**Hand-over after the visit: disinfection robot for a rental fleet**

The customer rents equipment to hospitals and care homes. They want a cordless robot that drives itself from room to room and disinfects with UV-C light and a fine disinfectant mist. It should also filter room air, at 30 m³/h or more, as an aid to the building's ventilation. We plan 300 a year, at a factory cost of about €8,000.

The units go in vans, meet new staff every week and are wiped down daily. Lamps must be protected from knocks whenever the robot travels. The depot stocks 15 W T8 UV-C tubes (26 mm by 437 mm, G13 caps) and wants to change any of them without tools.

What it has to do:

- Pass doorways 700 mm clear under its own steering.
- Travel no taller than 1.45 m, so that staff see over it.
- In use, shine all round, from 0.55 m or lower to 1.25 m or higher.
- Carry 1.5 litres of disinfectant.
- Work 3 hours on a charge at an average of 300 W. Their chargers and spares are 48 V.
- Drive at 0.7 m/s or more, climb 1 in 12 ramps and cross 8 mm door strips.
- Weigh no more than 85 kg, for the van's loading ramp.

People will handle it. They steer it by hand with up to 100 N at about a metre's height, from any side, and lean on the same place with 250 N. A unit that is flat, or has been stopped, must still roll clear of a doorway by hand.

It needs an emergency stop to ISO 13850 within reach of whoever is steering. The light must go out if someone walks in. Nothing that moves may trap a hand hard.

## Design

**Hiding the lamps**

The light has to span 0.70 m of height, and the depot's tube is 437 mm long, so I need two tiers. Fixed tubes fail twice. They stand exposed in the van, and a lamp ending at 1.25 m with a mist head of about 0.26 m above it passes the 1.45 m travelling height.

Could everything sit on one rising column? Two tubes end to end take 874 mm, and between the deck at 200 and the collar at 1035 there are only 835. So the upper tier rises on a column and the lower tier stays in the body, in three bays 120° apart. The column's three lamps face between the bays.

Sliding shutters over the bays would have to park behind the body panels, and the filter's air duct reaches the skin at one of those. Instead each bay is a cassette that turns 180°: lamps outward to work, a curved back flush with the 410 mm body to travel. Its farthest corner is about 77.5 mm from its pivot. With the pivot at a radius of 168, it passes the 166 mm column with 168 − 83 − 77.5 = 7.5 mm to spare, and swings out to 245.5, inside the base's 250.

The cassette back is extruded 6063, which gives the curve and the screw ports in one section. A worm motor of 1 N m holds the cassette without power, but a hand pulling on it could strip the worm. So the drive goes through a slip clutch: 105 N × 2 faces × 0.35 × 9.3 mm = 0.7 N m, or 9 N at the cassette's edge. The lamp feed runs up the hollow lower pivot and only twists.

**Raising the column**

The column travels 420 mm on two profile rails. A ball screw or belt would need a brake. A Tr18x4 screw locks itself, because its lead angle of 4.5° is below the friction angle. The motor's 0.8 N m gives 0.8 × 2π × 0.33 / 0.004 = 415 N. I rate the lift's parts at 300 N, against about 85 N of column. At 25 mm/s it takes 17 s.

Going down, the motor must not press on a hand. The nut therefore only carries the shelf from below. If the column meets something, the nut leaves the shelf, and after 1.5 mm a switch cuts the down drive. What remains is the column's own 85 N.

Going up, nothing gives way, and a hand between the head and a shelf above it could meet 415 − 85 = 330 N. The column alone asks 85 × 0.004 / (2π × 0.33) = 0.16 N m of the motor. So the lift's driver caps the current at 0.3 N m, which gives 155 N, and reverses when the encoder shows a stall. That leaves 155 − 85 = 70 N for the hand.

The column's weight acts 100 mm from the screw that carries it, so the blocks, 91 mm apart in height, see 85 × 100 / 91 = 93 N per pair. That is nothing to a rail rated at 11.4 kN. Wires and two mist hoses follow in a hanging loop and go up the hollow spine.

**Frame and covers**

Two 8 mm rings and three posts carry lamps, lift, tank and fan. In steel they would add about 18 kg, to an estimated 70 kg for the whole robot, and break the 85 kg limit. They are aluminium. All three posts are cut from one channel extrusion. The rings are laser cut, and their bearing seats are bored on the mill.

For the covers, the €8,000 decides. Injection moulds for shells half a metre wide can't be spread over 300 robots a year. Skirt, shoulder, collar and the head's shells are vacuum formed from ASA, and its light ring from PC, so they need draft and open shapes. The body panels are cut flat and draped hot over a drum. Lugs and hooks are printed in PA12 and bonded inside, which keeps most screws off the outside.

**Standing up on a 500 mm base**

A round base 500 mm across leaves 100 mm each side in the doorway and can turn on the spot. Two driven wheels on the centre line do that with two motors; four steered wheels would double the drives and fill the battery's space.

Castors and drive wheels on one rigid plate would lift the tyres off uneven floors, so each drive wheel slides 10 mm up and down on two rods. Two springs press it down with 90 N each. With the drive's own weight, that puts 220 N on each tyre. I size the running gear for 76 kg, to leave room for growth; about 310 N then rests on the castors.

The wheels are 170 mm hub motors without gears. At 90 rpm they give 0.80 m/s. A 1 in 12 ramp asks 746 N × 0.083 × 0.085 m / 2 = 2.6 N m each, against 5 rated. Their 4 N m brakes hold the robot there. Having no gears also lets a dead robot roll: a button just below the handrail opens the brakes from a small reserve battery.

The castors stand as far out as they can swivel inside the skirt, on a track of 305 mm. That leaves them close together fore and aft, so four fixed anti-tip wheels wait 2 mm above the floor, 198 mm ahead and astern. Castors and anti-tip wheels bolt on outside the pillars, which is why the steel chassis plate is 8 mm; at 4 mm it would bend eight times as far.

**Mist, air and power**

Air and liquid go to the head separately and meet only in the tips of four nozzles. These take 4 × 4.5 = 18 l/min at 2 bar, and the compressor gives 20. It draws 6.3 A at 24 V, and so do the nine lamps. Together that is 302 W, more than the 288 W converter gives, so mist and light work in turn. The battery holds 48 V × 25 Ah = 1200 Wh. Its case, 140 × 253 × 105 mm, has room for three layers of 6 × 4 cells, 72 in all, each of 5 Ah, 21 mm thick and 70 mm long. The pack takes 5 × 14 = 70 of them at most. They weigh 4.9 kg, within the 7 kg that I allow for it.

The air fan stands before the filter. The clean side is then under pressure, and no leak can draw in unfiltered air. The filter comes out behind a hatch with two screws.

Each contact of the emergency stop opens one of two relays in series for the wheels and one safe-torque input of their driver. The second also drops the relay that feeds lamps, lift, cassettes and mist. Four radars and a camera in the head watch for people.

**Building and servicing**

The base is built first: chassis plate, drives, scanner, skirt, then the deck with its electronics. The tower follows, with the column bolted on while its shelf is still open all round. Cassettes stand in their lower bearings before the upper ring closes over them. Panels, rail, collar and head come next, then the battery from astern, the shoulder, and last the lamps and the covers round the column.

Bay lamps come out with a quarter turn. For a column lamp, a magnetic cover lifts off the collar first, and the lamp leaves through a notch. The battery is slower: rear shoulder, service panel and a stop have to come off.

**Check against the brief**

- Doorway: met as drawn, 500 mm wide and 505 mm long over the bumpers. The wider base that the steering push asks for has to be tried in one.
- Travelling height: met with the column down, 1308 mm over the screw heads on the cap. Missed if it goes flat or is stopped with the column up: it is then pushed away 1728 mm tall. The lift screw needs a hand drive to bring column and lamps down without power, in 420 / 4 = 105 turns. It has to be cranked from the side, because the head comes down over the screw.
- Light: met at both ends; the glass runs from 0.46 to 1.42 m. Met all round too: three bays or lamps 120° apart need 60° to each side, and their edges leave at least 73°. There is a gap between the tiers from 0.85 to 1.04 m, so the dose there is to be tested.
- Lamps changed without tools: met, with the bays open and the column raised. A flat robot has to be charged first to raise it.
- Lamps protected in travel: met under its own power. Missed if it goes flat or is stopped with the column up: the screw locks, and the column's lamps stay out while it is pushed away. The bays stay open too, until a hand turns them shut through their clutches.
- Disinfectant: 1.5 litres only when brimful. The full signal comes at about 1.4, and the mist stops with 0.09 left, so about 1.3 is usable. Missed, if 1.5 usable litres are meant, which the customer has to be asked. The tank must then grow by 0.2 litres, or 7 mm, towards the rear panel, and the hoses and leads that run there have to be laid anew.
- Run time: met, 1200 / 300 = 4 h with a new battery, and 3 h until it has aged to 900 / 1200 = 75% of its capacity. A 20 Ah pack would miss it once ageing had taken more than 6%. Whether their 48 V chargers fit is open: 13 cells in series charge to 54.6 V and 14 to 58.8 V, so I need their end voltage and plug.
- Speed: met, 0.80 m/s. Ramp: met on torque, and on grip, which asks 62 / 440 = 0.14.
- Door strips: to be tested. I estimate 130 N of pull for a 10 mm strip, or 5.5 N m per wheel, within the 12 N m peak. It also needs a friction of 0.38, which a wet floor may not give. If the tyres slip, their springs must press harder, and the castors' share be worked out again.
- Mass: met, 70 kg estimated.
- Steering push of 100 N: ahead or astern it should tip at about 120 N (687 N × 170 / 976, where 170 is the anti-tip wheels' 198 mm less an estimated 28 mm that the centre of mass moves as it leans). From the side, with the castors swivelled badly, it tips at about 100 N, so there is no margin and I count that as missed until a tilt test says otherwise. With the column up, about 60 N at the head's light ring would do it. The base must be wider: each 10 mm that castors, drive wheels and anti-tip wheels move out adds 687 × 10 / 976 = 7 N. How far, and with what ballast, has to be worked out for door strips and the raised head too, within the 700 mm doorway and 85 kg.
- Leaning with 250 N: to be tested. Midway between two bosses the load both bends and twists the rail's tube, and its drilled sections and M5 joints have to take that. It is no seat. Straight down, the load doesn't tip the robot: 250 × 0.09 = 22.5 N m against 687 × 0.14 = 96 N m. Any sideways share adds to the steering push, and has to be worked out with the wider base.
- Rolling by hand when flat or stopped: met from the rear, where the brake button has to be held, on a level floor while the reserve battery is charged, for about 45 minutes of open brakes. Over a door strip it isn't shown: the 130 N estimated for 10 mm is more than the 100 N push, and than the 120 N that tips it. The push for 8 mm has to be worked out with the wider base, then tested.
- Trapped hands: 9 N at a cassette, 85 N under the column and about 70 N above the head, to be tested. The last depends on the screw's friction, and the motor's run-out adds to it, so the current cap has to be trimmed by measuring.
- Emergency stop: fitted at the rear only, within reach of someone steering from there. Missed for someone steering from the front, who has to reach round the body. The right and left panels need a button each as well, the right one beside the lift post, which leaves 43 mm for a button 47 mm deep.
- People detection: fitted, to be tested.
- Air: about 35 m³/h estimated, to be tested.
- Daily wiping: not shown. Some wipes craze the PC light ring, and UV-C ages the ASA near the lamps, so the customer's agents have to be asked and samples tested.
- In the van: the model has no lashing points yet; they have to be laid out.
- Cost: not costed, which has to be done against the €8,000 before release. Formed covers, laser-cut plates, a shared post section and bought drives serve it.

One more open point is the bumper strips. They are only 5 mm thick and can't absorb a stop from full speed, so scanner, camera and sonars must slow the robot first. The scanner must be a safety-rated one that stops the wheels by itself, at a higher price.

None of these changes is in the model that follows yet. Next:

1. Before release: lay out base and scanner, tilt-test them, and rework lift and stop buttons.
2. Also before release: the larger tank, if 1.5 usable litres are meant.
3. Before release too: get the chargers' data, lay out the lashing points, test samples with the customer's wipes, and cost the robot.

design.py (build123d, millimetres) builds the pieces and their assembly, and ends with product, the parts list, where each made piece names the folder of its shop programs. Part 1 of 6:

FILE: design.py
"""Hospital disinfection robot: differential base, three revolving UV-C cassettes, a lifting lamp column, and a mist head.

The front is -y. Covers and frame parts have their origin on the robot's axis; parts of a bay or a post have +x outward.
"""
import math
from collections import defaultdict
from contextlib import contextmanager
from functools import cache

from build123d import *


def polar(r, angle):
    return r * math.cos(math.radians(angle)), r * math.sin(math.radians(angle))


def circle_of(r, count, start=0):
    return [polar(r, start + 360 / count * k) for k in range(count)]


def grid(dx, dy, x=0, y=0):
    """The corners of a dx by dy pattern about (x, y); two points if one of them is 0."""
    return sorted({(x + i * dx / 2, y + j * dy / 2) for i in (-1, 1) for j in (-1, 1)})


# ---------------------------------------------------------------- Skin
BASE_R, BODY_R, COLUMN_R, HEAD_R, CAP_R = 250, 205, 83, 186, 64
WALL, SEAM, GASKET_T, LENS_GASKET_T, SQUEEZED = 3, 0.5, 2, 1, 0.8  # flat gaskets are squeezed to this share
SKIRT_Z, SLOT_Z, SHOULDER_Z, BODY_Z, COLLAR_Z, COLLAR_TOP = 28, 90, 125, 300, 984, 1035
BOWL_Z, LENS_Z, DOME_Z, CAP_Z, HEIGHT = 1462, 1610, 1636, 1698, 1726
THROAT_R, THROAT_COVER_R, THROAT_COVER_T, WIPER_T, SCALLOP_D = 96, 124, 1, 3, 44
LAMP_EXIT, LAMP_NOTCH_D, LAMP_NOTCH_ANGLE = 60, 44, 22  # a column lamp leaves its flute at a slant, into a notch of the collar
MAGNET_D, COVER_MAGNETS = 12, [polar(110, a) for a in (-48, 48)]
# Outer lines of the formed covers as (radius, height), and the radii at their corners
SKIRT = [(241, SKIRT_Z), (246, 44), (249, SLOT_Z)], [30]
SHOULDER = [(BASE_R, SHOULDER_Z), (247, 213), (BODY_R + 0.5, 288), (BODY_R, BODY_Z)], [45, 40]
COLLAR = [(BODY_R + 1, COLLAR_Z), (BODY_R - 1.5, COLLAR_TOP), (THROAT_R, COLLAR_TOP)], [8]
BOWL = [(50, BOWL_Z), (COLUMN_R - 0.5, BOWL_Z), (COLUMN_R + 2, 1507), (HEAD_R - 3, 1579), (HEAD_R, LENS_Z)], [5, 45, 40]
LENS_TOP = DOME_Z - SQUEEZED * GASKET_T
LENS = [(HEAD_R, LENS_Z + SQUEEZED * LENS_GASKET_T), (HEAD_R - 3, LENS_TOP), (164, LENS_TOP)], [9]
DOME = [(174, DOME_Z), (163, 1663), (120, 1685), (72, CAP_Z), (36, CAP_Z)], [35, 120, 30]
CAP = [(CAP_R, CAP_Z + SQUEEZED * GASKET_T), (CAP_R - 1.5, HEIGHT), (0, HEIGHT)], [7]
FRONT, REAR = 270, 90
BAYS = (FRONT, 30, 150)
LIFT_SIDE, AIR_SIDE, MIST_SIDE = 330, 210, REAR
SIDES = (LIFT_SIDE, MIST_SIDE, AIR_SIDE)  # panels, posts and column lamps
BAY_W, BAY_Z, BAY_TOP, BAY_CORNER = 155, 350, 956, 3
CAMERA_W, CAMERA_TOP = 62, 339
RANGER_W, RANGER_H, RANGER_Z, RANGER_CORNER = 42, 25, 145, 4
SONAR_X, SONAR_Z, SIDE_SONAR_ANGLE, SIDE_SONAR_Z, SONAR_HOLE = 23, 240, 37, 217, 17
EYE_Z, EYE_HOLE = 272, 11
BUMPER_Z, BUMPER_TOP, BUMPER_ARC, BUMPER_LEAD_ANGLE, BUMPER_LEAD_Z, LEAD_HOLE = 53, 75, 126, 3, 60, 9
HANDRAIL_R, HANDRAIL_Z, HANDRAIL_D, HANDRAIL_WALL, BOSS_D, HEAD_BORE = 230, 976, 16, 1.5, 12, 9
HANDRAIL_ARC = 359.95  # the rest is the gap of its butt weld
VENT_W, VENT_H, VENT_PITCH, VENTS, OUTLET_Z = 80, 4, 11, 5, 403
INLETS, STOP_Z, STOP_HOLE, RELEASE_ANGLE, RELEASE_Z, TAP_HOLE = (385, 540), 890, 48, -20, 940, 22  # on the rear panel
HATCH_W, HATCH_Z, HATCH_TOP, HATCH_CORNER, HATCH_SCREWS = 140, 343, 513, 5, [(0, 353), (0, 503)]  # round the vents
SKIRT_NOTCH_ARC, SKIRT_NOTCH_Z = 38, 76  # astern, for the battery
RECESS_W, RECESS_IN, RECESS_OUT, RECESS_CORNER, HEAD_CAMERA_Z = 54, 112, 158, 12, 1548
NOZZLE_Z, NOZZLES, NOZZLE_HOLE, NOZZLE_BORE, RISER_BORE = 1711, (45, 135, 225, 315), 13, 2.5, 4.2

# ---------------------------------------------------------------- Base
PLATE_T, BRACKET_T, SHEET_T = 4, 2, 1.5
CHASSIS_T = 8  # it carries the castors and anti-tip wheels outside its pillars, in tapped holes
CHASSIS_R, CHASSIS_Z, DECK_R, DECK_Z = 242, 66, 238, 196
CHASSIS_TOP, DECK_TOP = CHASSIS_Z + CHASSIS_T, DECK_Z + PLATE_T
WHEEL_D, WHEEL_W, TRACK, AXLE_D, AXLE_FLAT = 170, 46, 380, 16, 7
AXLE_Z, CARRIER_FACE, CARRIER_T, CARRIER_H = WHEEL_D / 2, 160, 28, 57
WHEEL_DROOP, WHEEL_BUMP, BUMP_T, ROD_STOP_D = 10, 10, 4, 18  # on a 10 mm sill the tyres rise alone, and the castors stay down
ROD_X, ROD_Y, ROD_D, BUSH_D, BUSH_L = CARRIER_FACE - CARRIER_T / 2, 44, 12, 14, 15
CARRIER_Z = CHASSIS_TOP + WHEEL_DROOP
CARRIER_TOP = CARRIER_Z + CARRIER_H
SPRING_D, SPRING_WIRE, SPRING_COILS, SPRING_FREE, SPRING_L = 24, 2.5, 5, 66.5, DECK_Z - CARRIER_TOP  # 7.8 N/mm and 90 N each: 220 N on a tyre, 310 N on the castors
CASTOR_R, CASTOR_ANGLE, CASTOR_PITCH, CASTOR_D, CASTOR_TRAIL = 195, 38.5, 48, 50, 12  # a track of 305, as wide as they can swivel inside the skirt
CLIMBER_LEAD, CLIMBER_LIFT = 7, 4  # each castor takes a 10 mm sill as 6 and 4: that asks 130 N of pull, and a friction of 0.38 under the tyres
ROLLERS, ROLLER_LIFT = grid(116, 396), 2  # anti-tip wheels: they bear after 1.1 to 1.5 degrees of pitch, with over 300 N still on the tyres
PILLARS, PILLAR_AF = grid(170, 250) + grid(260, 0, y=80), 14
RISERS = circle_of(170, 6)
BATTERY_W, BATTERY_L, BATTERY_H, STRAP_W, STRAP_SCREWS = 140, 253, 105, 60, grid(166, 36)
MAT_T, BATTERY_STOP_SCREWS = 3, grid(50, 0, y=BATTERY_L / 2 + 15)
BATTERY_Z = CHASSIS_TOP + BRACKET_T + MAT_T  # with rear shoulder, service panel and stop off, it slides out astern through the skirt's notch
SCANNER_Y, SCANNER_PITCH, SCANNER_WALL_Y, WALL_SCREWS = -205, 44, -167, grid(100, 0, y=-153)
REAR_PANEL_Y, PANEL_EARS, PANEL_TONGUES, TONGUE_W = 222, 160, 104, 12
SWITCH_X, CHARGE_Z, CONTACT_PITCH, CHARGE_T = -56, 107, 44, 14
CHARGE_Y, CONTACT_D, CONTACT_L = REAR_PANEL_Y - SHEET_T - CHARGE_T, 20, 32
CONTACT_FLATS, KEY_DEPTH, KEY_PLAY, SHANK_D, SHANK_L, SHANK_THREAD = 17, 3, 0.1, 12, 15, 7
TERMINALS = [(x, CHARGE_Y + CHARGE_T - KEY_DEPTH - SHANK_L, CHARGE_Z) for x, _ in grid(CONTACT_PITCH, 0)]
BAND_R, BAND_ARC, BAND_TOP, BAND_SIDES, BAND_SCREW_ANGLE = 232, 120, 150, (10, 170), CASTOR_ANGLE
BAND_T, ROD_THREAD, CONTACT_THREAD, CARRIER_WEB, THREAD_DEPTH = 1, 10, 10, 20, 2.5  # the last in diameters
ANGLE_FOOT, ANGLE_HOLE_Z = grid(14, 0, x=-20), 26
SKIRT_LUGS, SKIRT_SCREW_R = (27, 60, 120, 153, 236, 304), 228
DROPS, DROP_PITCH = grid(210, 0, y=178), 26  # over bare floor between the wheels, 69 ahead of the castors when it reverses: at 0.3 m/s at most, and it stops in 50
CLIFF_X, CLIFF_Y, CLIFF_TOE, CLIFF_DIP, CLIFF_KNEE, CLIFF_HOLE, CLIFF_FOOT = 102, -200, 20, 20, 52, 15, grid(0, 22, x=-15)  # they see the floor 420 ahead of the castors and outside the tyres; it stops from 0.8 m/s in 280
TAB_X, TAB_SCREW_Y, TAB_Z = 236, 12, DECK_Z - ANGLE_HOLE_Z
CLIP_ANGLE, HANGER_Y, HANGER_SCREWS, RANGER_PITCH = 28, -224, grid(30, 0, y=-211), 30
SONAR_PLATE_R, SONAR_SCREWS, SIDE_SONAR_R = 200, grid(50, 372), 214  # one plate ahead and one astern
DRAIN_AT, DRAIN_OUT, PAN_DRAIN_OUT, DRAIN_HOLE, REAR_SLOT_AT = (162, 148), (112, 148), (-105, -70), 14, (92, 98)
# Units on the deck: middle, size and height
DRIVER, CONVERTER, COMPUTER = ((-62, -12), (130, 70), 30), ((72, 2), (90, 50), 30), ((-10, -100), (130, 80), 42)
RESERVE = ((52, 177), (80, 46), 50)  # turned to face astern
COOLER_AT, SPEAKER_AT, SPEAKER_PITCH = (150, -105), (-160, -115), 62
BOARD_T, STANDOFF_H, BOARD_MARGIN, MID_POSTS_Y = 1.6, 10, 5, -26
POWER_BOARD, BASE_BOARD, TOWER_BOARD, HEAD_BOARD = (140, 90), (100, 90), (96, 200), (100, 60)
POWER_AT, BASE_AT, TOWER_Z, HEAD_AT = (-55, 88), (75, 88), 640, (0, 95)
LARGE_PORT, SMALL_PORT, MOTOR_PORT_X, LEAD_SLOT_AT, SCANNER_LEAD_Z = 30, 20, 142, (30, -137), 93
DECK_PORTS = SUPPLY_PORT, REAR_PORT, SCANNER_PORT, FLOOR_PORT = [(-54, 172), (150, 122), (-55, -178), (55, -178)]

# ---------------------------------------------------------------- Frame, lift and cassettes
RING_R, RING_T, LOWER_RING_Z, UPPER_RING_Z = 196, 8, 338, 972
FLOOR_Z, ROOF_Z = LOWER_RING_Z + RING_T, UPPER_RING_Z + RING_T
POST_W, POST_D, POST_WEB, POST_FLANGE = 115, 30, 5, 10
FLANGE_Y, POST_END_HOLES = (POST_W - POST_FLANGE) / 2, (7, 23)
POSTS = {LIFT_SIDE: (165, -1), MIST_SIDE: (90, 1), AIR_SIDE: (120, -1)}  # radius of the back, and the way the flanges point
MAST_X, MIST_X, AIR_X = POSTS[LIFT_SIDE][0] - POST_WEB, POSTS[MIST_SIDE][0] + POST_WEB, POSTS[AIR_SIDE][0]
HOOK_ANGLE, HOOK_R, HOOK_T, COLLAR_POSTS = 31, 187, 4, [polar(150, a) for a in (60, 120, 240, 300)]
STROKE, SCREW_X, SCREW_D, LEAD = 420, 100, 18, 4
RAIL_Y, RAIL_Z, RAIL_L, RAIL_PITCH, GUIDE_H, BLOCK_PITCH, BLOCK_HEIGHTS = 26, 360, 600, 60, 28, 26, (814, 905)
RAIL_HOLES = [RAIL_Z + RAIL_PITCH * (k + 0.5) for k in range(RAIL_L // RAIL_PITCH)]
CARRIAGE_T, CARRIAGE_W, CARRIAGE_Z, SHELF_Z, SHELF_TOP = 8, 90, 783, 945, 955
CARRIAGE_BACK = MAST_X - GUIDE_H
CARRIAGE_X, SHELF_MID = CARRIAGE_BACK - CARRIAGE_T, (SHELF_Z + SHELF_TOP) / 2
SHELF_SCREWS, CHEEK_T, CHEEK_XS, CHEEK_ZS = (-32, 0, 32), 3, (80, 100), (848, 872)
NUT_D, NUT_FLANGE, NUT_PINS, NUT_PIN_L = 28, 8, grid(0, 38, x=SCREW_X), 35
NUT_SWITCH_AT, NUT_SWITCH_L, DOWEL_D, DOWEL_L, DOWEL_DEPTH = (SCREW_X - 13.5, -13.5), 22, 3, 16, 10
MOTOR_SCREWS = [(SCREW_X + x, y) for x, y in circle_of(16, 4, 45)]
THRUST_Z, THRUST_TOP, THRUST_SIZE, THRUST_SCREWS, COUPLING_Z = 386, 406, (40, 88), grid(0, 68, x=SCREW_X), 349
TOP_BUFFERS, LOW_BUFFERS = grid(0, 56, x=96), grid(0, 50, x=CARRIAGE_X + CARRIAGE_T / 2)
JOURNAL_D, BEARING_D, BEARING_W, THRUST_D, THRUST_W = 12, 24, 6, 28, 8  # bearings 6901 and 7001
SEAT_UNDER, JOURNAL_OVER, JOURNAL_UNDER = 0.02, 0.01, 0.02  # N7; k6 in the thrust bearings; f6 in the 6901s, which slide on by hand
PIVOT_R, CASSETTE_W, CASSETTE_GAP, END_T, BACK_T, BACK_LIP = 168, 148, 2, 4, 2, 19
CASSETTE_Z, CASSETTE_TOP, BAY_MID = BAY_Z + CASSETTE_GAP, BAY_TOP - CASSETTE_GAP, (BAY_Z + BAY_TOP) / 2
BACK_L = CASSETTE_TOP - CASSETTE_Z - 2 * END_T
BACK_PORTS, BRACKET_SCREWS, STUB_SCREWS = grid(18, 133, x=-7), grid(0, 108, x=15), circle_of(14, 3, 180)
MIRROR_BEND = 4  # a wide bend doesn't craze the mirror's coat
STUB_D, STUB_NECK, STUB_FLANGE, LINING_D, LINING_T, CLUTCH_T, CLUTCH_PIN_D, CLUTCH_PIN_L = 35, 15, 3, 22, 1, 2, 4, 12
DISC_STACK_H = CLUTCH_PIN_L - STUB_FLANGE - 2 * LINING_T - CLUTCH_T
END_FLOAT = 0.8  # the cassette stands on its lower bearing and floats in the upper; back and posts are milled to length within 0.05, and the stack strays by 0.7 at most
DOG_SCREWS, DOG_H, STOP_SCREWS, BAY_SENSORS = grid(0, 14, y=48), 12, grid(0, 88, x=8.2), grid(0, 115)
MIRROR_X, MIRROR_T, LAMP_X, LAMP_Y = -11, 0.8, 8, 30
LAMP_D, LAMP_L, PIN_PITCH, HOLDER_GAP, HOLDER_H, HOLDER_HOLE, NECK_L = 26, 437, 12.7, 437.4, 16, 12.5, 15  # T8 lamp, G13 caps; each holder's sprung face gives 2
BRACKET_H, BRACKET_W, MIRROR_SCREW_UP, MIRROR_SCREW_PITCH = (BACK_L - HOLDER_GAP) / 2 - HOLDER_H, 90, 9, 18
BALLAST_L, BALLAST_PITCH, WIRE_SLOT_UP, SMALL_CLINCH_HOLE = 150, 130, 28, 4.2
SADDLE_H, SADDLE_SCREWS, WORM_SCREWS = 12, grid(28, 62, x=-9), grid(33, 18, x=-8.5)
TANK_D, TANK_W, TANK_Z, TANK_TOP, TANK_CORNER, FILLER_D, TANK_STRAPS, OUTLET_Y = 56, 92, 600, 967, 12, 30, (660, 820), 26
TANK_X, TRAY_Z, PUMP_Z, PUMP_Y, VALVE_Y = MIST_X + TANK_D / 2, 462, 526, -20, 26
EAR_PITCH = 72
LEDGE_SCREWS, LEDGE_HOLE_X, TRAY_SIZE, TRAY_X = grid(14, 0, y=-16), 112, (84, 92, 18), 138
COMPRESSOR_AT, COMPRESSOR_PITCH, COMPRESSOR_OUTLET = (154, 10), (36, 124), (0, 47, 96)
COMPRESSOR_FEET = grid(*COMPRESSOR_PITCH, *COMPRESSOR_AT)
FAN_Z, FAN_S, FAN_T, FAN_PITCH, FILTER_S, FILTER_T, FAN_WINDOW, FAN_WINDOW_CORNER = 428, 120, 25, 105, 130, 30, (90, 112), 35
LOOP_X, LOOP_Z, LOOP_BEND_Z, LOOP_PORT_Z, AIR_PORT_D = 100, 700, 670, 800, 25
SPACER_D, SPACER_WALL, STUB_BORE, SOCKET_D, SOCKET_DEPTH, BARB_HOLE = 13, 3, 7.5, 6.05, 13.5, 8.2
SHELF_PORT_R, DRIVER_HOLE_AT, TAP_DOWN, TAP_X = 48, polar(67.5, 210), 22, 40
NECK_TOP, WELL_Z, WELL_L, WELL_LIP, WELL_DRAIN_AT, WELL_BARB_L, HOSE_PORT_AT = 1024, 1009, 42, 5, (170, 13), 14, (168, 38)
LEVELS, LEVEL_SIZE, LEVEL_T = (624, 943), (50, 20), 7  # low with 0.09 litres left, and full with room for 0.1 more; no metal lies within 15 of either
PAN_Z, PAN_TOP = FLOOR_Z + 0.1, CASSETTE_Z - 1.4  # on transfer tape; the cassettes swing over its rim
PAN_T, PAN_X, PAN_FLAT, PAN_CORNER, SUMP_HOLE, SUMP_Z, SUMP_DRAIN_AT = 1.8, -3, 87.5, 66, 130, PAN_Z - 12, polar(35, AIR_SIDE)

# ---------------------------------------------------------------- Column and head
SPINE_TOP, SPINE_WALL, FLUTE_R, FLUTE_AT, COLUMN_LAMP_R = 1456, 2.5, 41, 75, 68
SPINE_PORTS, SERVICE_BORE, FOIL_T, TAPE = circle_of(74, 3, FRONT), 50, 0.5, 0.05
COLUMN_LAMPS = [polar(COLUMN_LAMP_R, a) for a in SIDES]
TALL_HOLDER_H = SPINE_TOP - HOLDER_H - HOLDER_GAP - SHELF_TOP
HEAD_T, HEAD_PLATE_Z, HEAD_POSTS, CROWN_POSTS, SMALL_AF = 4, 1608, circle_of(40, 3, FRONT), circle_of(50, 3, REAR), 10
HEAD_TOP, CROWN_Z = HEAD_PLATE_Z + HEAD_T, CAP_Z - WALL - HEAD_T
RADAR_R, RADARS, RADAR_PITCH, HEAD_BALLAST = 138, (45, 135, 225, 315), 38, ((0, -77), (150, 40), 25)
RADAR_DIP, RADAR_OUT, RADAR_FOOT = 35, 13, grid(0, RADAR_PITCH, x=-15)  # they see from 25 degrees above level to straight down
HEAD_PORTS, HEAD_PORT_D = grid(190, 0), 64
MANIFOLD_D, MANIFOLD_FLAT, SPIGOT_D, SPIGOT_L, MANIFOLD_SCREWS, CAP_SCREWS = 56, 26, 14, 10, circle_of(23, 4), circle_of(23, 2)
GALLERY_R, GALLERY_W, GALLERY_DEPTH, AIR_BORE, PORT_DEPTH, NOZZLE_L = 16, 4, 3, 2, 8, 34
AIR_INLET = polar(GALLERY_R, 225)

CLEAR = {3: 3.4, 4: 4.5, 5: 5.5, 6: 6.6}
PITCH = {3: 0.5, 4: 0.7, 5: 0.8, 6: 1, 8: 1.25}
STEEL, STAINLESS, ALUMINIUM, EXTRUDED, SOFT_ALUMINIUM = "mild steel S235", "stainless steel 304", "aluminium 6061-T6", "aluminium 6063-T6", "aluminium 5052-H32"
WHITE, BLACK, ZINC = "#f1f1ee plastic", "black plastic", "zinc steel"

# ================================================================ Features
CENTRE, CUT = [(0, 0)], Mode.SUBTRACT
ALONG_X, FORWARD = Plane.YZ, Plane.XZ  # sketch planes: (y, z) extruded along +x, and (x, z) extruded along -y
PIECES = {}


def made(name, material, finish, **more):
    def listed(function):
        PIECES[name] = {"folder": function.__name__.removeprefix("make_"), "material": material, "finish": finish, **more}
        return cache(function)
    return listed


def sold(sold_as, material, finish, grams, **more):
    return {"bought": sold_as, "material": material, "finish": finish, "grams": grams, **more}


def bought(name, *listing, **more):
    def listed(function):
        PIECES[name] = sold(*listing, **more)
        return cache(function)
    return listed


def threads(d, start, end, at=CENTRE, plane=Plane.XY, male=False, pitch=None):
    point = lambda *p: [round(v, 3) for v in plane.from_local_coords(p)]
    return [{"male": male, "d": d, "pitch": pitch or PITCH[d], "from": point(u, v, start), "to": point(u, v, end)} for u, v in at]


def radial(angle):
    """The upright sketch plane through the axis that faces outward at this angle."""
    return Plane(Rot(0, 0, angle) * ALONG_X.location)


def rod(d, start, end, at=CENTRE, plane=Plane.XY, mode=Mode.ADD):
    with Locations(*[plane.location * Pos(u, v, (start + end) / 2) for u, v in at]):
        Cylinder(d / 2, abs(end - start), mode=mode)


def bore(d, start, end, at=CENTRE, plane=Plane.XY):
    rod(d, start, end, at, plane, CUT)


def sink(d, start, tip, at=CENTRE, plane=Plane.XY):
    """A conical cut, d across at start: a countersink, a lead-in or a drill's point."""
    with Locations(*[plane.location * Pos(u, v, (start + tip) / 2) * Rot(0 if tip > start else 180, 0, 0) for u, v in at]):
        Cone(d / 2, 0, abs(tip - start), mode=CUT)


def countersunk(size, face, far, at=CENTRE, plane=Plane.XY):
    head = 2.24 * size + 0.05  # ISO 10642
    bore(CLEAR[size], face, far, at, plane)
    sink(head, face, face + math.copysign(head / 2, far - face), at, plane)


def tapped(size, face, end, at=CENTRE, plane=Plane.XY):
    """A blind thread from face to end, with its core hole three pitches deeper."""
    core, way = round(size - PITCH[size], 1), math.copysign(1, end - face)
    bottom = end + way * 3 * PITCH[size]
    bore(size, face, end, at, plane)
    bore(core, end, bottom, at, plane)
    sink(core, bottom, bottom + way * 0.3 * core, at, plane)


def prism(sketch, start, end, plane=Plane.XY, mode=Mode.ADD):
    extrude(plane.offset(min(start, end)).location * sketch, amount=abs(end - start), dir=plane.z_dir, mode=mode)


def block(size, start, end, at=CENTRE, plane=Plane.XY, corner=0, mode=Mode.ADD):
    with BuildSketch() as outline:
        with Locations(*at):
            RectangleRounded(*size, corner) if corner else Rectangle(*size)
    prism(outline.sketch, start, end, plane, mode)


def pocket(size, start, end, at=CENTRE, plane=Plane.XY, corner=0):
    block(size, start, end, at, plane, corner, CUT)


def hexagon(flats, start, end, mode=Mode.ADD):
    with BuildSketch() as outline:
        RegularPolygon(flats / 2, 6, major_radius=False)
    prism(outline.sketch, start, end, mode=mode)


def polygon(*corners, corner=0):
    with BuildSketch() as outline:
        with BuildLine():
            Polyline(*corners, close=True)
        make_face()
        if corner:
            fillet(outline.vertices(), corner)
    return outline.sketch


def spun(section, arc=360, mode=Mode.ADD):
    """Revolves a (radius, height) section about z, evenly to both sides of +x."""
    revolve(Rot(0, 0, -arc / 2) * FORWARD.location * section, Axis.Z, arc, mode=mode)


def turned(*corners, mode=Mode.ADD):
    spun(polygon(*corners), mode=mode)


def wall_section(corners, t, radii=None):
    """A wall t thick on the left of a line. Without radii its corners are bends with an inside radius of t."""
    line = [Vector(*c) for c in corners]
    ways = [(b - a).normalized() for a, b in zip(line, line[1:])]
    lefts = [Vector(-w.Y, w.X) for w in ways]
    turns = [math.copysign(1, a.cross(b).Z) for a, b in zip(ways, ways[1:])]
    radii = radii or [2 * t if turn > 0 else t for turn in turns]
    other = [p + (a + b) * (t / (1 + a.dot(b))) for p, a, b in zip(line, [lefts[0], *lefts], [*lefts, lefts[-1]])]
    with BuildSketch() as section:
        with BuildLine():
            FilletPolyline(*line, radius=radii)
            FilletPolyline(*other, radius=[r - t * turn for r, turn in zip(radii, turns)])
            Line(line[0], other[0])
            Line(line[-1], other[-1])
        make_face()
    return section.sketch


def hat_section(width, height, overall, t):
    w, o = width / 2, overall / 2
    return wall_section([(-o, 0), (-w, 0), (-w, height), (w, height), (w, 0), (o, 0)], t)


def cover_section(profile, run_out=0):
    """The wall of a formed cover. A sloping rim is trimmed level, run_out beyond its height."""
    corners, radii = list(profile[0]), profile[1]
    low, high = corners[0][1], corners[-1][1]
    for end, near in ((0, 1), (-1, -2)):
        (r, z), (r1, z1) = profile[0][end], profile[0][near]
        if z != z1:
            more = (run_out + WALL) / abs(z - z1)
            corners[end] = (r + (r - r1) * more, z + (z - z1) * more)
    return wall_section(corners, WALL, radii) & polygon((0, low - run_out), (2 * BASE_R, low - run_out), (2 * BASE_R, high + run_out), (0, high + run_out))


def skin_radius(profile, z):
    """The outer radius of a cover at a height where its line is straight."""
    (r0, z0), (r1, z1) = next((a, b) for a, b in zip(profile[0], profile[0][1:]) if a[1] <= z < b[1])
    return r0 + (r1 - r0) * (z - z0) / (z1 - z0)


def lining(profile, z):
    """A point on the bond line inside a cover."""
    return skin_radius(profile, z) - WALL - 0.05, z


def round_at(side, points):
    """Points of a bay or post, as they lie on a frame ring."""
    c, s = polar(1, side)
    return [(c * x - s * y, s * x + c * y) for x, y in points]


def at_pivots(points):
    return [p for bay in BAYS for p in round_at(bay, [(PIVOT_R + x, y) for x, y in points])]


def post_ends(side):
    back, way = POSTS[side]
    return [p for depth in POST_END_HOLES for p in grid(0, 2 * FLANGE_Y, x=back + way * depth)]


def board_holes(size, at=(0, 0)):
    across, along = (s - 2 * BOARD_MARGIN for s in size)
    return grid(across, along, *at) + (grid(across, 0, at[0], at[1] + MID_POSTS_Y) if size == TOWER_BOARD else [])


def unit_holes(unit):
    at, (length, width), _ = unit
    return grid(length - 10, width - 16, *at)


POST_SCREWS = [p for side in SIDES for p in round_at(side, post_ends(side))]
LOWER_PORTS = {LARGE_PORT: round_at(AIR_SIDE, grid(0, 128, x=162)), SMALL_PORT: round_at(MIST_SIDE, [(165, -72), (LEDGE_HOLE_X, 0)]) + [polar(180, LIFT_SIDE)]}
UPPER_PORTS = {LARGE_PORT: [polar(150, AIR_SIDE)], SMALL_PORT: round_at(MIST_SIDE, [HOSE_PORT_AT]) + [polar(LOOP_X + 3, AIR_SIDE)]}
HOOKS = [polar(HOOK_R, side + way * HOOK_ANGLE) for side in SIDES for way in (-1, 1)]
CASTORS = [side + way * CASTOR_ANGLE for side in (0, 180) for way in (-1, 1)]
CASTOR_SCREWS = [p for angle in CASTORS for p in round_at(angle, grid(CASTOR_PITCH, CASTOR_PITCH, x=CASTOR_R))]
RODS = grid(2 * ROD_X, 2 * ROD_Y)
BAND_ANGLES = [side + way * BAND_SCREW_ANGLE for side in BAND_SIDES for way in (-1, 1)]
ROLLER_SCREWS = [p for at in ROLLERS for p in grid(CASTOR_PITCH, 0, *at)]
LAMP_NOTCHES = [polar(THROAT_R, side + LAMP_NOTCH_ANGLE) for side in SIDES]
MAGNETS = [p for side in SIDES for p in round_at(side, COVER_MAGNETS)]
POST_DOWELS = grid(0, 2 * FLANGE_Y, x=POSTS[LIFT_SIDE][0] - POST_D / 2)
BUMPER_LEADS = (FRONT + BUMPER_LEAD_ANGLE, REAR - BUMPER_LEAD_ANGLE)
PANEL_ANGLES = grid(PANEL_EARS, 0, y=REAR_PANEL_Y - SHEET_T)
PANEL_FEET = [(x + dy, y + dx) for x, y in PANEL_ANGLES for dx, dy in ANGLE_FOOT]
CLIFFS = [(way * CLIFF_X, FRONT + way * CLIFF_TOE) for way in (-1, 1)]
CLIFF_FEET = [(x + dx, CLIFF_Y + dy) for x, angle in CLIFFS for dx, dy in round_at(angle, CLIFF_FOOT)]
BAND_SEAT = BAND_R - 0.1
BAND_FEET = [p for a in BAND_ANGLES for p in round_at(a, [(BAND_SEAT + x, y) for x, y in ANGLE_FOOT])]
TAB_FEET = [(way * (TAB_X + x), TAB_SCREW_Y + y) for way in (-1, 1) for x, y in ANGLE_FOOT]
SIDE_SONARS = (FRONT - SIDE_SONAR_ANGLE, FRONT + SIDE_SONAR_ANGLE)
SONAR_FOOT = grid(0, 28, x=-14)
SIDE_SONAR_FEET = [p for a in SIDE_SONARS for p in round_at(a, [(SIDE_SONAR_R + x, y) for x, y in SONAR_FOOT])]
DROP_SCREWS = [p for at in DROPS for p in grid(DROP_PITCH, 0, *at)]
BLOCK_SCREWS = [p for z in BLOCK_HEIGHTS for y in (-RAIL_Y, RAIL_Y) for p in grid(BLOCK_PITCH, BLOCK_PITCH, y, z)]
RAIL_SCREWS = [(y, z) for y in (-RAIL_Y, RAIL_Y) for z in RAIL_HOLES]
CHEEK_SCREWS = [(x, SHELF_MID) for x in CHEEK_XS] + [(CARRIAGE_X + CARRIAGE_T / 2, z) for z in CHEEK_ZS]
LIFT_SENSORS = [(0, SHELF_MID), (0, SHELF_MID - STROKE)]
LEDGE_HOLES = [(y, z + up) for z in (TANK_Z, TRAY_Z) for y, up in LEDGE_SCREWS]
PUMP_SCREWS, VALVE_SCREWS = grid(0, EAR_PITCH, PUMP_Y, PUMP_Z), grid(0, EAR_PITCH, VALVE_Y, PUMP_Z)
FAN_SCREWS, LOOP_SCREWS, GLAND_SCREWS = grid(FAN_PITCH, FAN_PITCH, 0, FAN_Z), grid(30, 0, 0, LOOP_Z), grid(0, 66)
RADAR_SCREWS = [p for a in RADARS for p in round_at(a, [(RADAR_R + x, y) for x, y in RADAR_FOOT])]


# ================================================================ Covers
@made("Skirt", "ASA", WHITE)
def make_skirt():
    with BuildPart() as skirt:
        spun(cover_section(SKIRT))
        for angle in BUMPER_LEADS:
            bore(LEAD_HOLE, CHASSIS_R - 5, BASE_R, [(0, BUMPER_LEAD_Z)], radial(angle))
        prism(polygon((0, 0), *[polar(2 * BASE_R, REAR + way * SKIRT_NOTCH_ARC / 2) for way in (-1, 1)]), SKIRT_NOTCH_Z, SLOT_Z, mode=CUT)
    return skirt.part


def shoulder_half(side):
    spun(cover_section(SHOULDER))
    block((3 * BASE_R, 2 * BASE_R), 0, HEIGHT, [(0, side * (BASE_R + SEAM / 2))], mode=Mode.INTERSECT)
    bore(SONAR_HOLE, -side * RING_R, -side * BASE_R, grid(2 * SONAR_X, 0, y=SONAR_Z), FORWARD)
    bore(EYE_HOLE, -side * RING_R, -side * BASE_R, [(0, EYE_Z)], FORWARD)


@made("Front shoulder", "ASA", WHITE)
def make_front_shoulder():
    with BuildPart() as cover:
        shoulder_half(-1)
        pocket((RANGER_W, RANGER_H), RING_R, BASE_R + 1, [(0, RANGER_Z)], FORWARD, corner=RANGER_CORNER)
        for angle in SIDE_SONARS:
            bore(SONAR_HOLE, RING_R, BASE_R, [(0, SIDE_SONAR_Z)], radial(angle))
    return cover.part


TAB_SCREW_X = round(skin_radius(SHOULDER, TAB_Z), 1)


@made("Rear shoulder", "ASA", WHITE)
def make_rear_shoulder():
    with BuildPart() as cover:
        shoulder_half(1)
        for way in (-1, 1):
            countersunk(4, way * TAB_SCREW_X, way * TAB_X, [(TAB_SCREW_Y, TAB_Z)], ALONG_X)
            bore(9, way * TAB_SCREW_X, way * BASE_R, [(TAB_SCREW_Y, TAB_Z)], ALONG_X)
    return cover.part


def half_angle(width):
    return math.degrees(math.asin(width / 2 / BODY_R))


def panel_cut(edge, way, reach, low, high, corner):
    """A cut square to a panel, from the angle of its edge sideways."""
    pocket((reach, high - low), BODY_R / 2, BASE_R, [(way * reach / 2, (low + high) / 2)], radial(edge), corner)


def body_skin(low, high, arc):
    spun(polygon((BODY_R - WALL, low), (BODY_R, low), (BODY_R, high), (BODY_R - WALL, high)), arc)


def vents(first_z):
    for way in (-1, 1):
        for k in range(VENTS):
            z = first_z + k * VENT_PITCH
            panel_cut(way * half_angle(VENT_W), -way, VENT_W * 0.6, z - VENT_H / 2, z + VENT_H / 2, 1.5)


def panel(camera_side=0):
    """A third of the body, from the middle of one bay to the middle of the next."""
    body_skin(BODY_Z + SEAM, COLLAR_Z - SEAM, 120 - 2 * half_angle(SEAM))
    for way in (-1, 1):
        panel_cut(way * (60 - half_angle(BAY_W)), way, BAY_W, BAY_Z, BAY_TOP, BAY_CORNER)
        panel_cut(way * (60 - half_angle(BOSS_D + 2)), way, BAY_W, HANDRAIL_Z - BOSS_D / 2 - 1, COLLAR_TOP, 4)
    if camera_side:
        panel_cut(camera_side * (60 - half_angle(CAMERA_W)), camera_side, BAY_W, SHOULDER_Z, CAMERA_TOP, 3)


@made("Right panel", "ASA", WHITE)
def make_right_panel():
    with BuildPart() as cover:
        panel(camera_side=-1)
    return cover.part


@made("Left panel", "ASA", WHITE)
def make_left_panel():
    with BuildPart() as cover:
        panel(camera_side=1)
        for way in (-1, 1):
            panel_cut(way * half_angle(HATCH_W + 2 * SEAM), -way, HATCH_W * 0.7, HATCH_Z - SEAM, HATCH_TOP + SEAM, HATCH_CORNER + SEAM)
    return cover.part


@made("Filter hatch", "ASA", WHITE)
def make_filter_hatch():  # flush in the left panel; two screws free the filter
    with BuildPart() as hatch:
        body_skin(HATCH_Z, HATCH_TOP, 2 * half_angle(HATCH_W))
        fillet(hatch.edges().sort_by(SortBy.LENGTH)[:4], HATCH_CORNER)
        vents(OUTLET_Z)
        bore(CLEAR[4], PIVOT_R, BASE_R, HATCH_SCREWS, ALONG_X)
    return hatch.part


@made("Rear panel", "ASA", WHITE)
def make_rear_panel():
    with BuildPart() as cover:
        panel()
        for z in INLETS:  # the fan draws the air of the lower one over the compressor
            vents(z)
        bore(HOLDER_HOLE, PIVOT_R, BASE_R, [(0, RELEASE_Z)], radial(RELEASE_ANGLE))
        bore(TAP_HOLE, PIVOT_R, BASE_R, [(0, PUMP_Z - TAP_DOWN - 3)], radial(half_angle(2 * VALVE_Y)))  # low, for the panel to lift off its hooks
        bore(STOP_HOLE, PIVOT_R, BASE_R, [(0, STOP_Z)], ALONG_X)
    return cover.part


def well_outline(more=0):
    """The mouth of the filler well, from the tank's neck outward."""
    with BuildSketch() as outline, Locations((TANK_X + WELL_L / 2, 0)):
        SlotCenterToCenter(WELL_L, SCALLOP_D + 2 * more)
    return outline.sketch


@made("Collar", "ASA", WHITE)
def make_collar():
    with BuildPart() as collar:
        spun(cover_section(COLLAR))
        bore(CLEAR[5], ROOF_Z, COLLAR_TOP, COLLAR_POSTS)
        prism(Rot(0, 0, MIST_SIDE) * well_outline(), ROOF_Z, COLLAR_TOP, mode=CUT)  # behind the column
        bore(LAMP_NOTCH_D, ROOF_Z, COLLAR_TOP, LAMP_NOTCHES)
        bore(MAGNET_D + 0.2, ROOF_Z, COLLAR_TOP, MAGNETS)
    return collar.part


@made("Handrail", STAINLESS, "#8d9198 paint")
def make_handrail():
    with BuildPart() as rail:
        with BuildSketch() as section, Locations((HANDRAIL_R, 0)):
            Circle(HANDRAIL_D / 2)
            Circle(HANDRAIL_D / 2 - HANDRAIL_WALL, mode=CUT)
        spun(section.sketch, HANDRAIL_ARC)
        for bay in BAYS:
            bore(HEAD_BORE, BODY_R, BASE_R, plane=radial(bay))  # a screw passes through to its boss
    return rail.part


BOSS_L, BOSS_WALL, BOSS_SEAT, SADDLE_AT = 28, 3, 25.5, HANDRAIL_R - RING_R - 0.1


@made("Handrail boss", STAINLESS, "#8d9198 paint")
def make_handrail_boss():
    with BuildPart() as boss:
        rod(BOSS_D, 0, BOSS_L)
        bore(BOSS_D - 2 * BOSS_WALL, 0, BOSS_L)
        bore(HANDRAIL_D, -BOSS_D, BOSS_D, [(0, SADDLE_AT)], FORWARD)  # saddle for the tube
        bore(HEAD_BORE, BOSS_SEAT, BOSS_L)
    return boss.part


RECESS_SIZE, RECESS_AT = (RECESS_W, RECESS_OUT - RECESS_IN), [(0, -(RECESS_IN + RECESS_OUT) / 2)]


@made("Head bowl", "ASA", WHITE)
def make_head_bowl():
    with BuildPart() as bowl:
        spun(cover_section(BOWL))
        bore(HOLDER_HOLE, BOWL_Z, BOWL_Z + WALL, COLUMN_LAMPS)
        pocket(RECESS_SIZE, BOWL_Z, LENS_Z, RECESS_AT, corner=RECESS_CORNER)
    return bowl.part


@made("Camera recess", "PA12", WHITE)
def make_camera_recess():
    rim, roof = 4, 1572
    (r0, z0), (r1, z1) = BOWL[0][2:4]
    rise = (WALL + 0.05) * math.hypot(1, (z1 - z0) / (r1 - r0))
    with BuildPart() as recess:
        block([s + 2 * rim for s in RECESS_SIZE], z0, roof + 2, RECESS_AT, corner=RECESS_CORNER + rim)
        pocket(RECESS_SIZE, z0, roof, RECESS_AT, corner=RECESS_CORNER)
        turned((r0, BOWL_Z), (r1, BOWL_Z), (r1, z1 + rise), (r0, z0 + rise), mode=CUT)  # it stands on the bowl's cone
        bore(14.5, RECESS_IN - rim, RECESS_IN, [(0, HEAD_CAMERA_Z)], FORWARD)
        bore(CLEAR[3], RECESS_IN - rim, RECESS_IN, grid(22, 0, y=HEAD_CAMERA_Z), FORWARD)
    return recess.part


@made("Light ring", "PC", "#c4453f plastic")
def make_light_ring():
    with BuildPart() as lens:
        spun(cover_section(LENS))
    return lens.part


@made("Head dome", "ASA", WHITE)
def make_head_dome():
    with BuildPart() as dome:
        spun(cover_section(DOME))
        bore(CLEAR[5], CROWN_Z, CAP_Z, CROWN_POSTS)
    return dome.part


@made("Cap", "ASA", "#c9cac8 plastic")
def make_cap():
    with BuildPart() as cap:
        spun(cover_section(CAP))
        bore(CLEAR[4], CAP_Z, HEIGHT, CAP_SCREWS)
        for angle in NOZZLES:
            bore(NOZZLE_HOLE, MANIFOLD_D, 2 * CAP_R, [(0, NOZZLE_Z)], radial(angle))
    return cap.part


# ================================================================ Cover fittings
# A dummy frame holds them in place while they are bonded into the covers with structural acrylic
@made("Skirt lug", "PA12", WHITE)
def make_skirt_lug():
    inner, back, low, under = SKIRT_SCREW_R - 8, 239, 50, CHASSIS_Z - 4
    with BuildPart() as lug:
        spun(polygon((inner, under), (back - 3, under), (back, under - 3), (back, low), lining(SKIRT, low), lining(SKIRT, CHASSIS_Z), (inner, CHASSIS_Z)), 5)
        bore(CLEAR[4], low, CHASSIS_Z, [(SKIRT_SCREW_R, 0)])
    return lug.part


@made("Deck fork", "PA12", WHITE)
def make_deck_fork():
    inner, root, low, high, play = DECK_R - 8, DECK_R + 0.5, DECK_Z - 16, DECK_TOP + 3, 0.2
    with BuildPart() as fork:
        spun(polygon((inner, DECK_Z - 4), (root, DECK_Z - 6), (root + 2, low), lining(SHOULDER, low), lining(SHOULDER, high), (inner, high), (inner, DECK_TOP + 1),
                     (inner + 2, DECK_TOP + play), (root, DECK_TOP + play), (root, DECK_Z - play), (inner + 2, DECK_Z - play), (inner, DECK_Z - 1)), 5)
    return fork.part


@made("Seam tab", "PA12", WHITE)
def make_seam_tab():
    low, high, length = TAB_Z - 8, TAB_Z + 8, 40
    with BuildPart() as tab:
        turned((0, low), lining(SHOULDER, low), lining(SHOULDER, high), (0, high))
        block((length, high - low), TAB_X, BASE_R, [(0, TAB_Z)], ALONG_X, mode=Mode.INTERSECT)
        bore(CLEAR[4], TAB_X, BASE_R, grid(2 * TAB_SCREW_Y, 0, y=TAB_Z), ALONG_X)
    return tab.part


def ring_hanger():
    """A leg for bonding into a panel, with an arm that lies on a frame ring at z = 0."""
    inner, back, outer, leg = HOOK_R - 7, RING_R + 1, BODY_R - WALL - 0.05, 24
    spun(polygon((inner, 0), (back, 0), (back, -leg), (outer, -leg), (outer, HOOK_T), (inner, HOOK_T)), 6)


@made("Panel hook", "PA12", WHITE)
def make_panel_hook():
    with BuildPart() as hook:
        ring_hanger()
        rod(7.6, -6, 0, [(HOOK_R, 0)])
        chamfer(hook.edges().filter_by_position(Axis.Z, -6.1, -5.9), 1)
    return hook.part


@made("Panel lug", "PA12", WHITE)
def make_panel_lug():
    with BuildPart() as lug:
        ring_hanger()
        bore(CLEAR[4], 0, HOOK_T, [(HOOK_R, 0)])
    return lug.part


@made("Stop plate", "PA12", "yellow plastic")
def make_stop_plate():
    with BuildPart() as plate:
        rod(64, RING_R, BODY_R + WALL, plane=ALONG_X)
        bore(2 * BODY_R + 0.1, -40, 40)
        bore(STOP_HOLE, RING_R, BODY_R + 1, plane=ALONG_X)
        bore(22.3, RING_R, BASE_R, plane=ALONG_X)  # IEC 60947-5-1 panel hole
    return plate.part


def throat_third(inner, outer):
    """A third of a ring about a flute, with a seam at each end."""
    Circle(outer)
    Circle(inner, mode=CUT)
    with Locations((SEAM / 2, 0)):
        Polygon((0, 0), polar(3 * outer, -60), polar(3 * outer, 60), align=None, mode=Mode.INTERSECT)


@made("Throat cover", "stainless steel 430", "#f1f1ee paint")
def make_throat_cover():  # magnets hold it over the lamp's notch; it lifts off by its scallop
    with BuildPart() as cover:
        with BuildSketch() as outline:
            throat_third(COLUMN_R + 3, THROAT_COVER_R)
            with Locations((TANK_X, 0)):
                Circle(SCALLOP_D / 2, mode=CUT)
            fillet(outline.vertices(), 1.5)
        extrude(amount=THROAT_COVER_T)
    return cover.part


@made("Column wiper", "rubber EPDM", "#e4e4e0 rubber", flexible=True)
def make_column_wiper():  # its tongue shuts a flute, and is slit to pass round the lamp
    play = 0.3
    with BuildPart() as wiper:
        with BuildSketch():
            throat_third(COLUMN_R + play, THROAT_R)
            with Locations((FLUTE_AT, 0)):
                Circle(FLUTE_R - TAPE - FOIL_T - play)
            Circle(THROAT_R - SEAM, mode=Mode.INTERSECT)
            with Locations((COLUMN_LAMP_R, 0)):
                Circle(LAMP_D / 2 + 1.5, mode=CUT)
                Rectangle(FLUTE_R, SEAM, align=(Align.MAX, Align.CENTER), mode=CUT)
        extrude(amount=WIPER_T)
    return wiper.part


@made("Filler well", "PA12", WHITE)
def make_filler_well():  # the tank's neck ends in it, below the collar: it holds 55 ml of overflow, and drains to the drip tray
    top, floor, tip = COLLAR_TOP - WALL - 0.05, WELL_Z + WALL, WELL_Z - WELL_BARB_L
    with BuildPart() as well:
        prism(well_outline(WALL), WELL_Z, top)
        prism(well_outline(WELL_LIP), top - WALL, top)
        prism(well_outline(), floor, top, mode=CUT)
        fillet(well.edges().filter_by_position(Axis.Z, floor - 0.1, floor + 0.1), 2)
        bore(FILLER_D + 2, WELL_Z, floor, [(TANK_X, 0)])
        rod(7, tip, WELL_Z, [WELL_DRAIN_AT])  # spigot for a 6 mm hose
        bore(4.5, tip, floor, [WELL_DRAIN_AT])
        sink(9, floor, floor - 4.5, [WELL_DRAIN_AT])
    return well.part


@made("Filler seal", "rubber EPDM", "grey rubber")
def make_filler_seal():  # bonded under the well, and stretched over the tank's neck
    with BuildPart() as seal:
        rod(FILLER_D + 18, 0, GASKET_T)
        bore(FILLER_D - 1, 0, GASKET_T)
    return seal.part


@made("Lens gasket", "rubber EPDM", "grey rubber")
def make_lens_gasket():
    with BuildPart() as gasket:
        rod(2 * HEAD_R, 0, LENS_GASKET_T)
        bore(2 * (HEAD_R - WALL), 0, LENS_GASKET_T)
    return gasket.part


@made("Dome gasket", "rubber EPDM", "grey rubber")
def make_dome_gasket():  # self-adhesive on both faces
    with BuildPart() as gasket:
        rod(2 * DOME[0][0][0], 0, GASKET_T)
        bore(2 * LENS[0][-1][0] + 4, 0, GASKET_T)
    return gasket.part


@made("Cap gasket", "rubber EPDM", "grey rubber")
def make_cap_gasket():
    with BuildPart() as gasket:
        rod(2 * CAP_R + 1, 0, GASKET_T)
        bore(2 * CAP_R - 12, 0, GASKET_T)
    return gasket.part


# ================================================================ Base
@made("Chassis plate", STEEL, "black paint")
def make_chassis_plate():
    with BuildPart() as plate:
        rod(2 * CHASSIS_R, 0, CHASSIS_T)
        pocket((2 * WHEEL_W + 8, WHEEL_D + 8), 0, CHASSIS_T, grid(TRACK + WHEEL_W, 0), corner=8)  # open to the rim: a wheel pulls out sideways
        pocket((78, 50), 0, CHASSIS_T, grid(2 * (CARRIER_FACE - 26), 0), corner=5)  # the axles dip through here
        pocket((40, 12), 0, CHASSIS_T, [REAR_SLOT_AT, LEAD_SLOT_AT], corner=5)  # the leads from the skirt
        pocket((TONGUE_W + 2, CHASSIS_T), 0, CHASSIS_T, grid(PANEL_TONGUES, 0, y=REAR_PANEL_Y - SHEET_T + CHASSIS_T / 2 - 0.2), corner=0.5)
        for d, points in ((6, CASTOR_SCREWS + ROLLER_SCREWS), (CLEAR[6], PILLARS + RODS), (CLEAR[4], BAND_FEET), (DRAIN_HOLE, [DRAIN_OUT, PAN_DRAIN_OUT]),
                          (CLEAR[3], grid(SCANNER_PITCH, SCANNER_PITCH, y=SCANNER_Y)), (3, DROP_SCREWS),
                          (4, STRAP_SCREWS + BATTERY_STOP_SCREWS + WALL_SCREWS + [polar(SKIRT_SCREW_R, a) for a in SKIRT_LUGS])):
            bore(d, 0, CHASSIS_T, points)
    return plate.part


@made("Deck", STEEL, "black paint")
def make_deck():
    with BuildPart() as deck:
        rod(2 * DECK_R, 0, PLATE_T)
        for d, points in ((CLEAR[6], PILLARS + RODS + RISERS), (CLEAR[4], TAB_FEET + PANEL_FEET), (LARGE_PORT, DECK_PORTS), (SMALL_PORT, grid(2 * MOTOR_PORT_X, 0)), (DRAIN_HOLE, [DRAIN_AT, PAN_DRAIN_OUT]),
                          (56, [COOLER_AT]), (44, [SPEAKER_AT]), (4, HANGER_SCREWS + CLIFF_FEET + SONAR_SCREWS + SIDE_SONAR_FEET + grid(50, 50, *COOLER_AT)),
                          (4, unit_holes(DRIVER) + unit_holes(CONVERTER) + unit_holes(COMPUTER) + round_at(REAR, unit_holes(RESERVE)) + grid(SPEAKER_PITCH, 0, *SPEAKER_AT)),
                          (3, board_holes(POWER_BOARD, POWER_AT) + board_holes(BASE_BOARD, BASE_AT))):
            bore(d, 0, PLATE_T, points)
    return deck.part


def spacer(flats, length, size):
    """Hexagon bar with a thread in each end."""
    with BuildPart() as bar:
        hexagon(flats, 0, length)
        tapped(size, 0, THREAD_DEPTH * size)
        tapped(size, length, length - THREAD_DEPTH * size)
    return bar.part


@made("Pillar", ALUMINIUM, "aluminium")
def make_pillar():
    return spacer(PILLAR_AF, DECK_Z - CHASSIS_TOP, 6)


@made("Riser", ALUMINIUM, "aluminium")
def make_riser():
    return spacer(PILLAR_AF, LOWER_RING_Z - DECK_TOP, 6)

@made("Wheel carrier", ALUMINIUM, "aluminium")
def make_wheel_carrier():
    half, low, high = CARRIER_T / 2, CARRIER_Z - AXLE_Z, CARRIER_TOP - AXLE_Z
    side = [(20, -18), (20, low), (ROD_Y + 20, low), (ROD_Y + 20, high), (ROD_Y - 20, high), (ROD_Y - 20, CARRIER_WEB)]
    with BuildPart() as carrier:
        prism(polygon(*side, *[(-y, z) for y, z in reversed(side)], corner=7), -half, half, ALONG_X)
        bore(AXLE_D, -half, half, plane=ALONG_X)
        sink(AXLE_D + 1, half, half - AXLE_D / 2 - 0.5, plane=ALONG_X)
        bore(BUSH_D, low, high, grid(0, 2 * ROD_Y))
        sink(BUSH_D + 1, high, high - BUSH_D / 2 - 0.5, grid(0, 2 * ROD_Y))
        bore(8, 0, high)  # set screw on the axle's flat
    return carrier.part


@made("Guide rod", "stainless steel 303", "stainless steel")
def make_guide_rod():
    r, stop_r, stop, top = ROD_D / 2 - 0.02, ROD_STOP_D / 2, CARRIER_H + WHEEL_DROOP + WHEEL_BUMP + BUMP_T, DECK_Z - CHASSIS_TOP
    with BuildPart() as guide:
        turned((0, 0), (r - 0.5, 0), (r, 0.5), (r, stop), (stop_r, stop), (stop_r, top - 0.5), (stop_r - 0.5, top), (0, top))
        tapped(6, 0, ROD_THREAD)
        tapped(6, top, top - ROD_THREAD)
    return guide.part


@made("Wheel spring", "spring steel", "blackened steel")
def make_wheel_spring():
    with BuildPart() as spring:
        rod(SPRING_D, 0, SPRING_L)
        bore(SPRING_D - 2 * SPRING_WIRE, 0, SPRING_L)
    return spring.part


@made("Battery tray", STEEL, ZINC)
def make_battery_tray():
    end, lip = BATTERY_L / 2, 20
    with BuildPart() as tray:
        prism(wall_section([(-end - BRACKET_T, lip), (-end - BRACKET_T, 0), (end - 4, 0)], BRACKET_T), -BATTERY_W / 2, BATTERY_W / 2, ALONG_X)
        block((BATTERY_W + 44, STRAP_W), 0, BRACKET_T, corner=4)
        pocket((90, 60), 0, BRACKET_T, grid(0, 130), corner=10)
        bore(CLEAR[4], 0, BRACKET_T, STRAP_SCREWS)
    return tray.part


@made("Battery strap", STEEL, ZINC)
def make_battery_strap():
    with BuildPart() as strap:
        prism(hat_section(BATTERY_W + 1.5, MAT_T + BATTERY_H + 1, BATTERY_W + 44, BRACKET_T), -STRAP_W / 2, STRAP_W / 2, FORWARD)
        bore(CLEAR[4], 0, BRACKET_T, STRAP_SCREWS)
    return strap.part


def upright(width, height, foot, t=BRACKET_T):
    """An angle with its outer face on x = 0 and its foot toward -x."""
    prism(wall_section([(-foot, 0), (0, 0), (0, height)], t), -width / 2, width / 2, FORWARD)


def foot_holes(points, face_y):
    """Holes of a chassis plate, as they lie in the foot of an angle whose face stands at face_y."""
    return [(abs(y) - abs(face_y), x) for x, y in points]


@made("Battery stop", STEEL, ZINC)
def make_battery_stop():  # pushed against the pack in its slots
    with BuildPart() as angle:
        upright(70, 22, 24)
        pocket((9, CLEAR[4]), 0, BRACKET_T, [(BATTERY_L / 2 - y, x) for x, y in BATTERY_STOP_SCREWS], corner=2)
    return angle.part


@made("Battery mat", "felt", "dark grey felt")
def make_battery_mat():
    with BuildPart() as mat:
        block((BATTERY_W - 10, BATTERY_L - 13), 0, MAT_T, corner=5)
    return mat.part


@made("Scanner wall", STEEL, "black paint")
def make_scanner_wall():
    height, raised = BAND_TOP - CHASSIS_TOP, 7
    with BuildPart() as wall:
        upright(124, height, 22, SHEET_T)
        block((316, height - raised), -SHEET_T, 0, [(0, (height + raised) / 2)], ALONG_X, corner=2)
        bore(CLEAR[4], 0, SHEET_T, foot_holes(WALL_SCREWS, SCANNER_WALL_Y))
        bore(SMALL_PORT, -SHEET_T, 0, [(0, SCANNER_LEAD_Z - CHASSIS_TOP)], ALONG_X)
    return wall.part


@made("Service panel", STEEL, "black paint")
def make_service_panel():
    z, ears = CHARGE_Z - CHASSIS_TOP, TAB_Z - CHASSIS_TOP
    with BuildPart() as plate:
        block((152, ears), -SHEET_T, 0, [(0, ears / 2)], ALONG_X, corner=2)
        block((PANEL_EARS + 14, 18), -SHEET_T, 0, [(0, ears)], ALONG_X, corner=4)
        block((TONGUE_W, 2 * PLATE_T), -SHEET_T, 0, grid(PANEL_TONGUES, 0), ALONG_X, corner=2)  # they stand in the chassis plate
        bore(CLEAR[4], -SHEET_T, 0, grid(PANEL_EARS, 0, y=ears), ALONG_X)
        pocket((30.2, 22.2), -SHEET_T, 0, [(-SWITCH_X, z)], ALONG_X)  # rocker switch cut-out
        bore(CONTACT_D + 6, -SHEET_T, 0, grid(CONTACT_PITCH, 0, y=z), ALONG_X)
        bore(CLEAR[4], -SHEET_T, 0, grid(0, 16, y=z), ALONG_X)
    return plate.part


@made("Charge block", "acetal (POM)", BLACK)
def make_charge_block():
    with BuildPart() as insulator:
        block((76, 30), 0, CHARGE_T, corner=6)
        pocket((CONTACT_FLATS + KEY_PLAY, 30), CHARGE_T - KEY_DEPTH, CHARGE_T, grid(CONTACT_PITCH, 0))  # the contacts' flats can't turn in these
        bore(HOLDER_HOLE, 0, CHARGE_T, grid(CONTACT_PITCH, 0))
        bore(4, 0, CHARGE_T, grid(0, 16))
    return insulator.part


@made("Charge contact", "brass C360", "nickel")
def make_charge_contact():  # its shank passes through the block, so that the ring terminal is clamped on brass
    r, shank = CONTACT_D / 2, SHANK_D / 2
    with BuildPart() as contact:
        turned((0, -SHANK_L), (shank - 0.6, -SHANK_L), (shank, 0.6 - SHANK_L), (shank, 0), (r, 0), (r, CONTACT_L - 2), (r - 2, CONTACT_L), (0, CONTACT_L))
        pocket((CONTACT_D - CONTACT_FLATS, CONTACT_D), 0, KEY_DEPTH + 1, grid(CONTACT_D, 0))
        tapped(5, -SHANK_L, CONTACT_THREAD - SHANK_L)
    return contact.part


@made("Slot band", STEEL, "black paint")
def make_slot_band():
    height, t = BAND_TOP - CHASSIS_TOP, BAND_T
    with BuildPart() as band:
        spun(polygon((BAND_R, 0), (BAND_R + t, 0), (BAND_R + t, height), (BAND_R, height)), BAND_ARC)
        for way in (-1, 1):
            bore(CLEAR[4], BODY_R, BASE_R, [(0, ANGLE_HOLE_Z)], radial(way * BAND_SCREW_ANGLE))
    return band.part


@made("Cover angle", STEEL, ZINC)
def make_cover_angle():
    with BuildPart() as angle:
        upright(12, ANGLE_HOLE_Z + 8, 34, PLATE_T)
        bore(4, 0, PLATE_T, ANGLE_FOOT)
        bore(4, -PLATE_T, 0, [(0, ANGLE_HOLE_Z)], ALONG_X)
    return angle.part
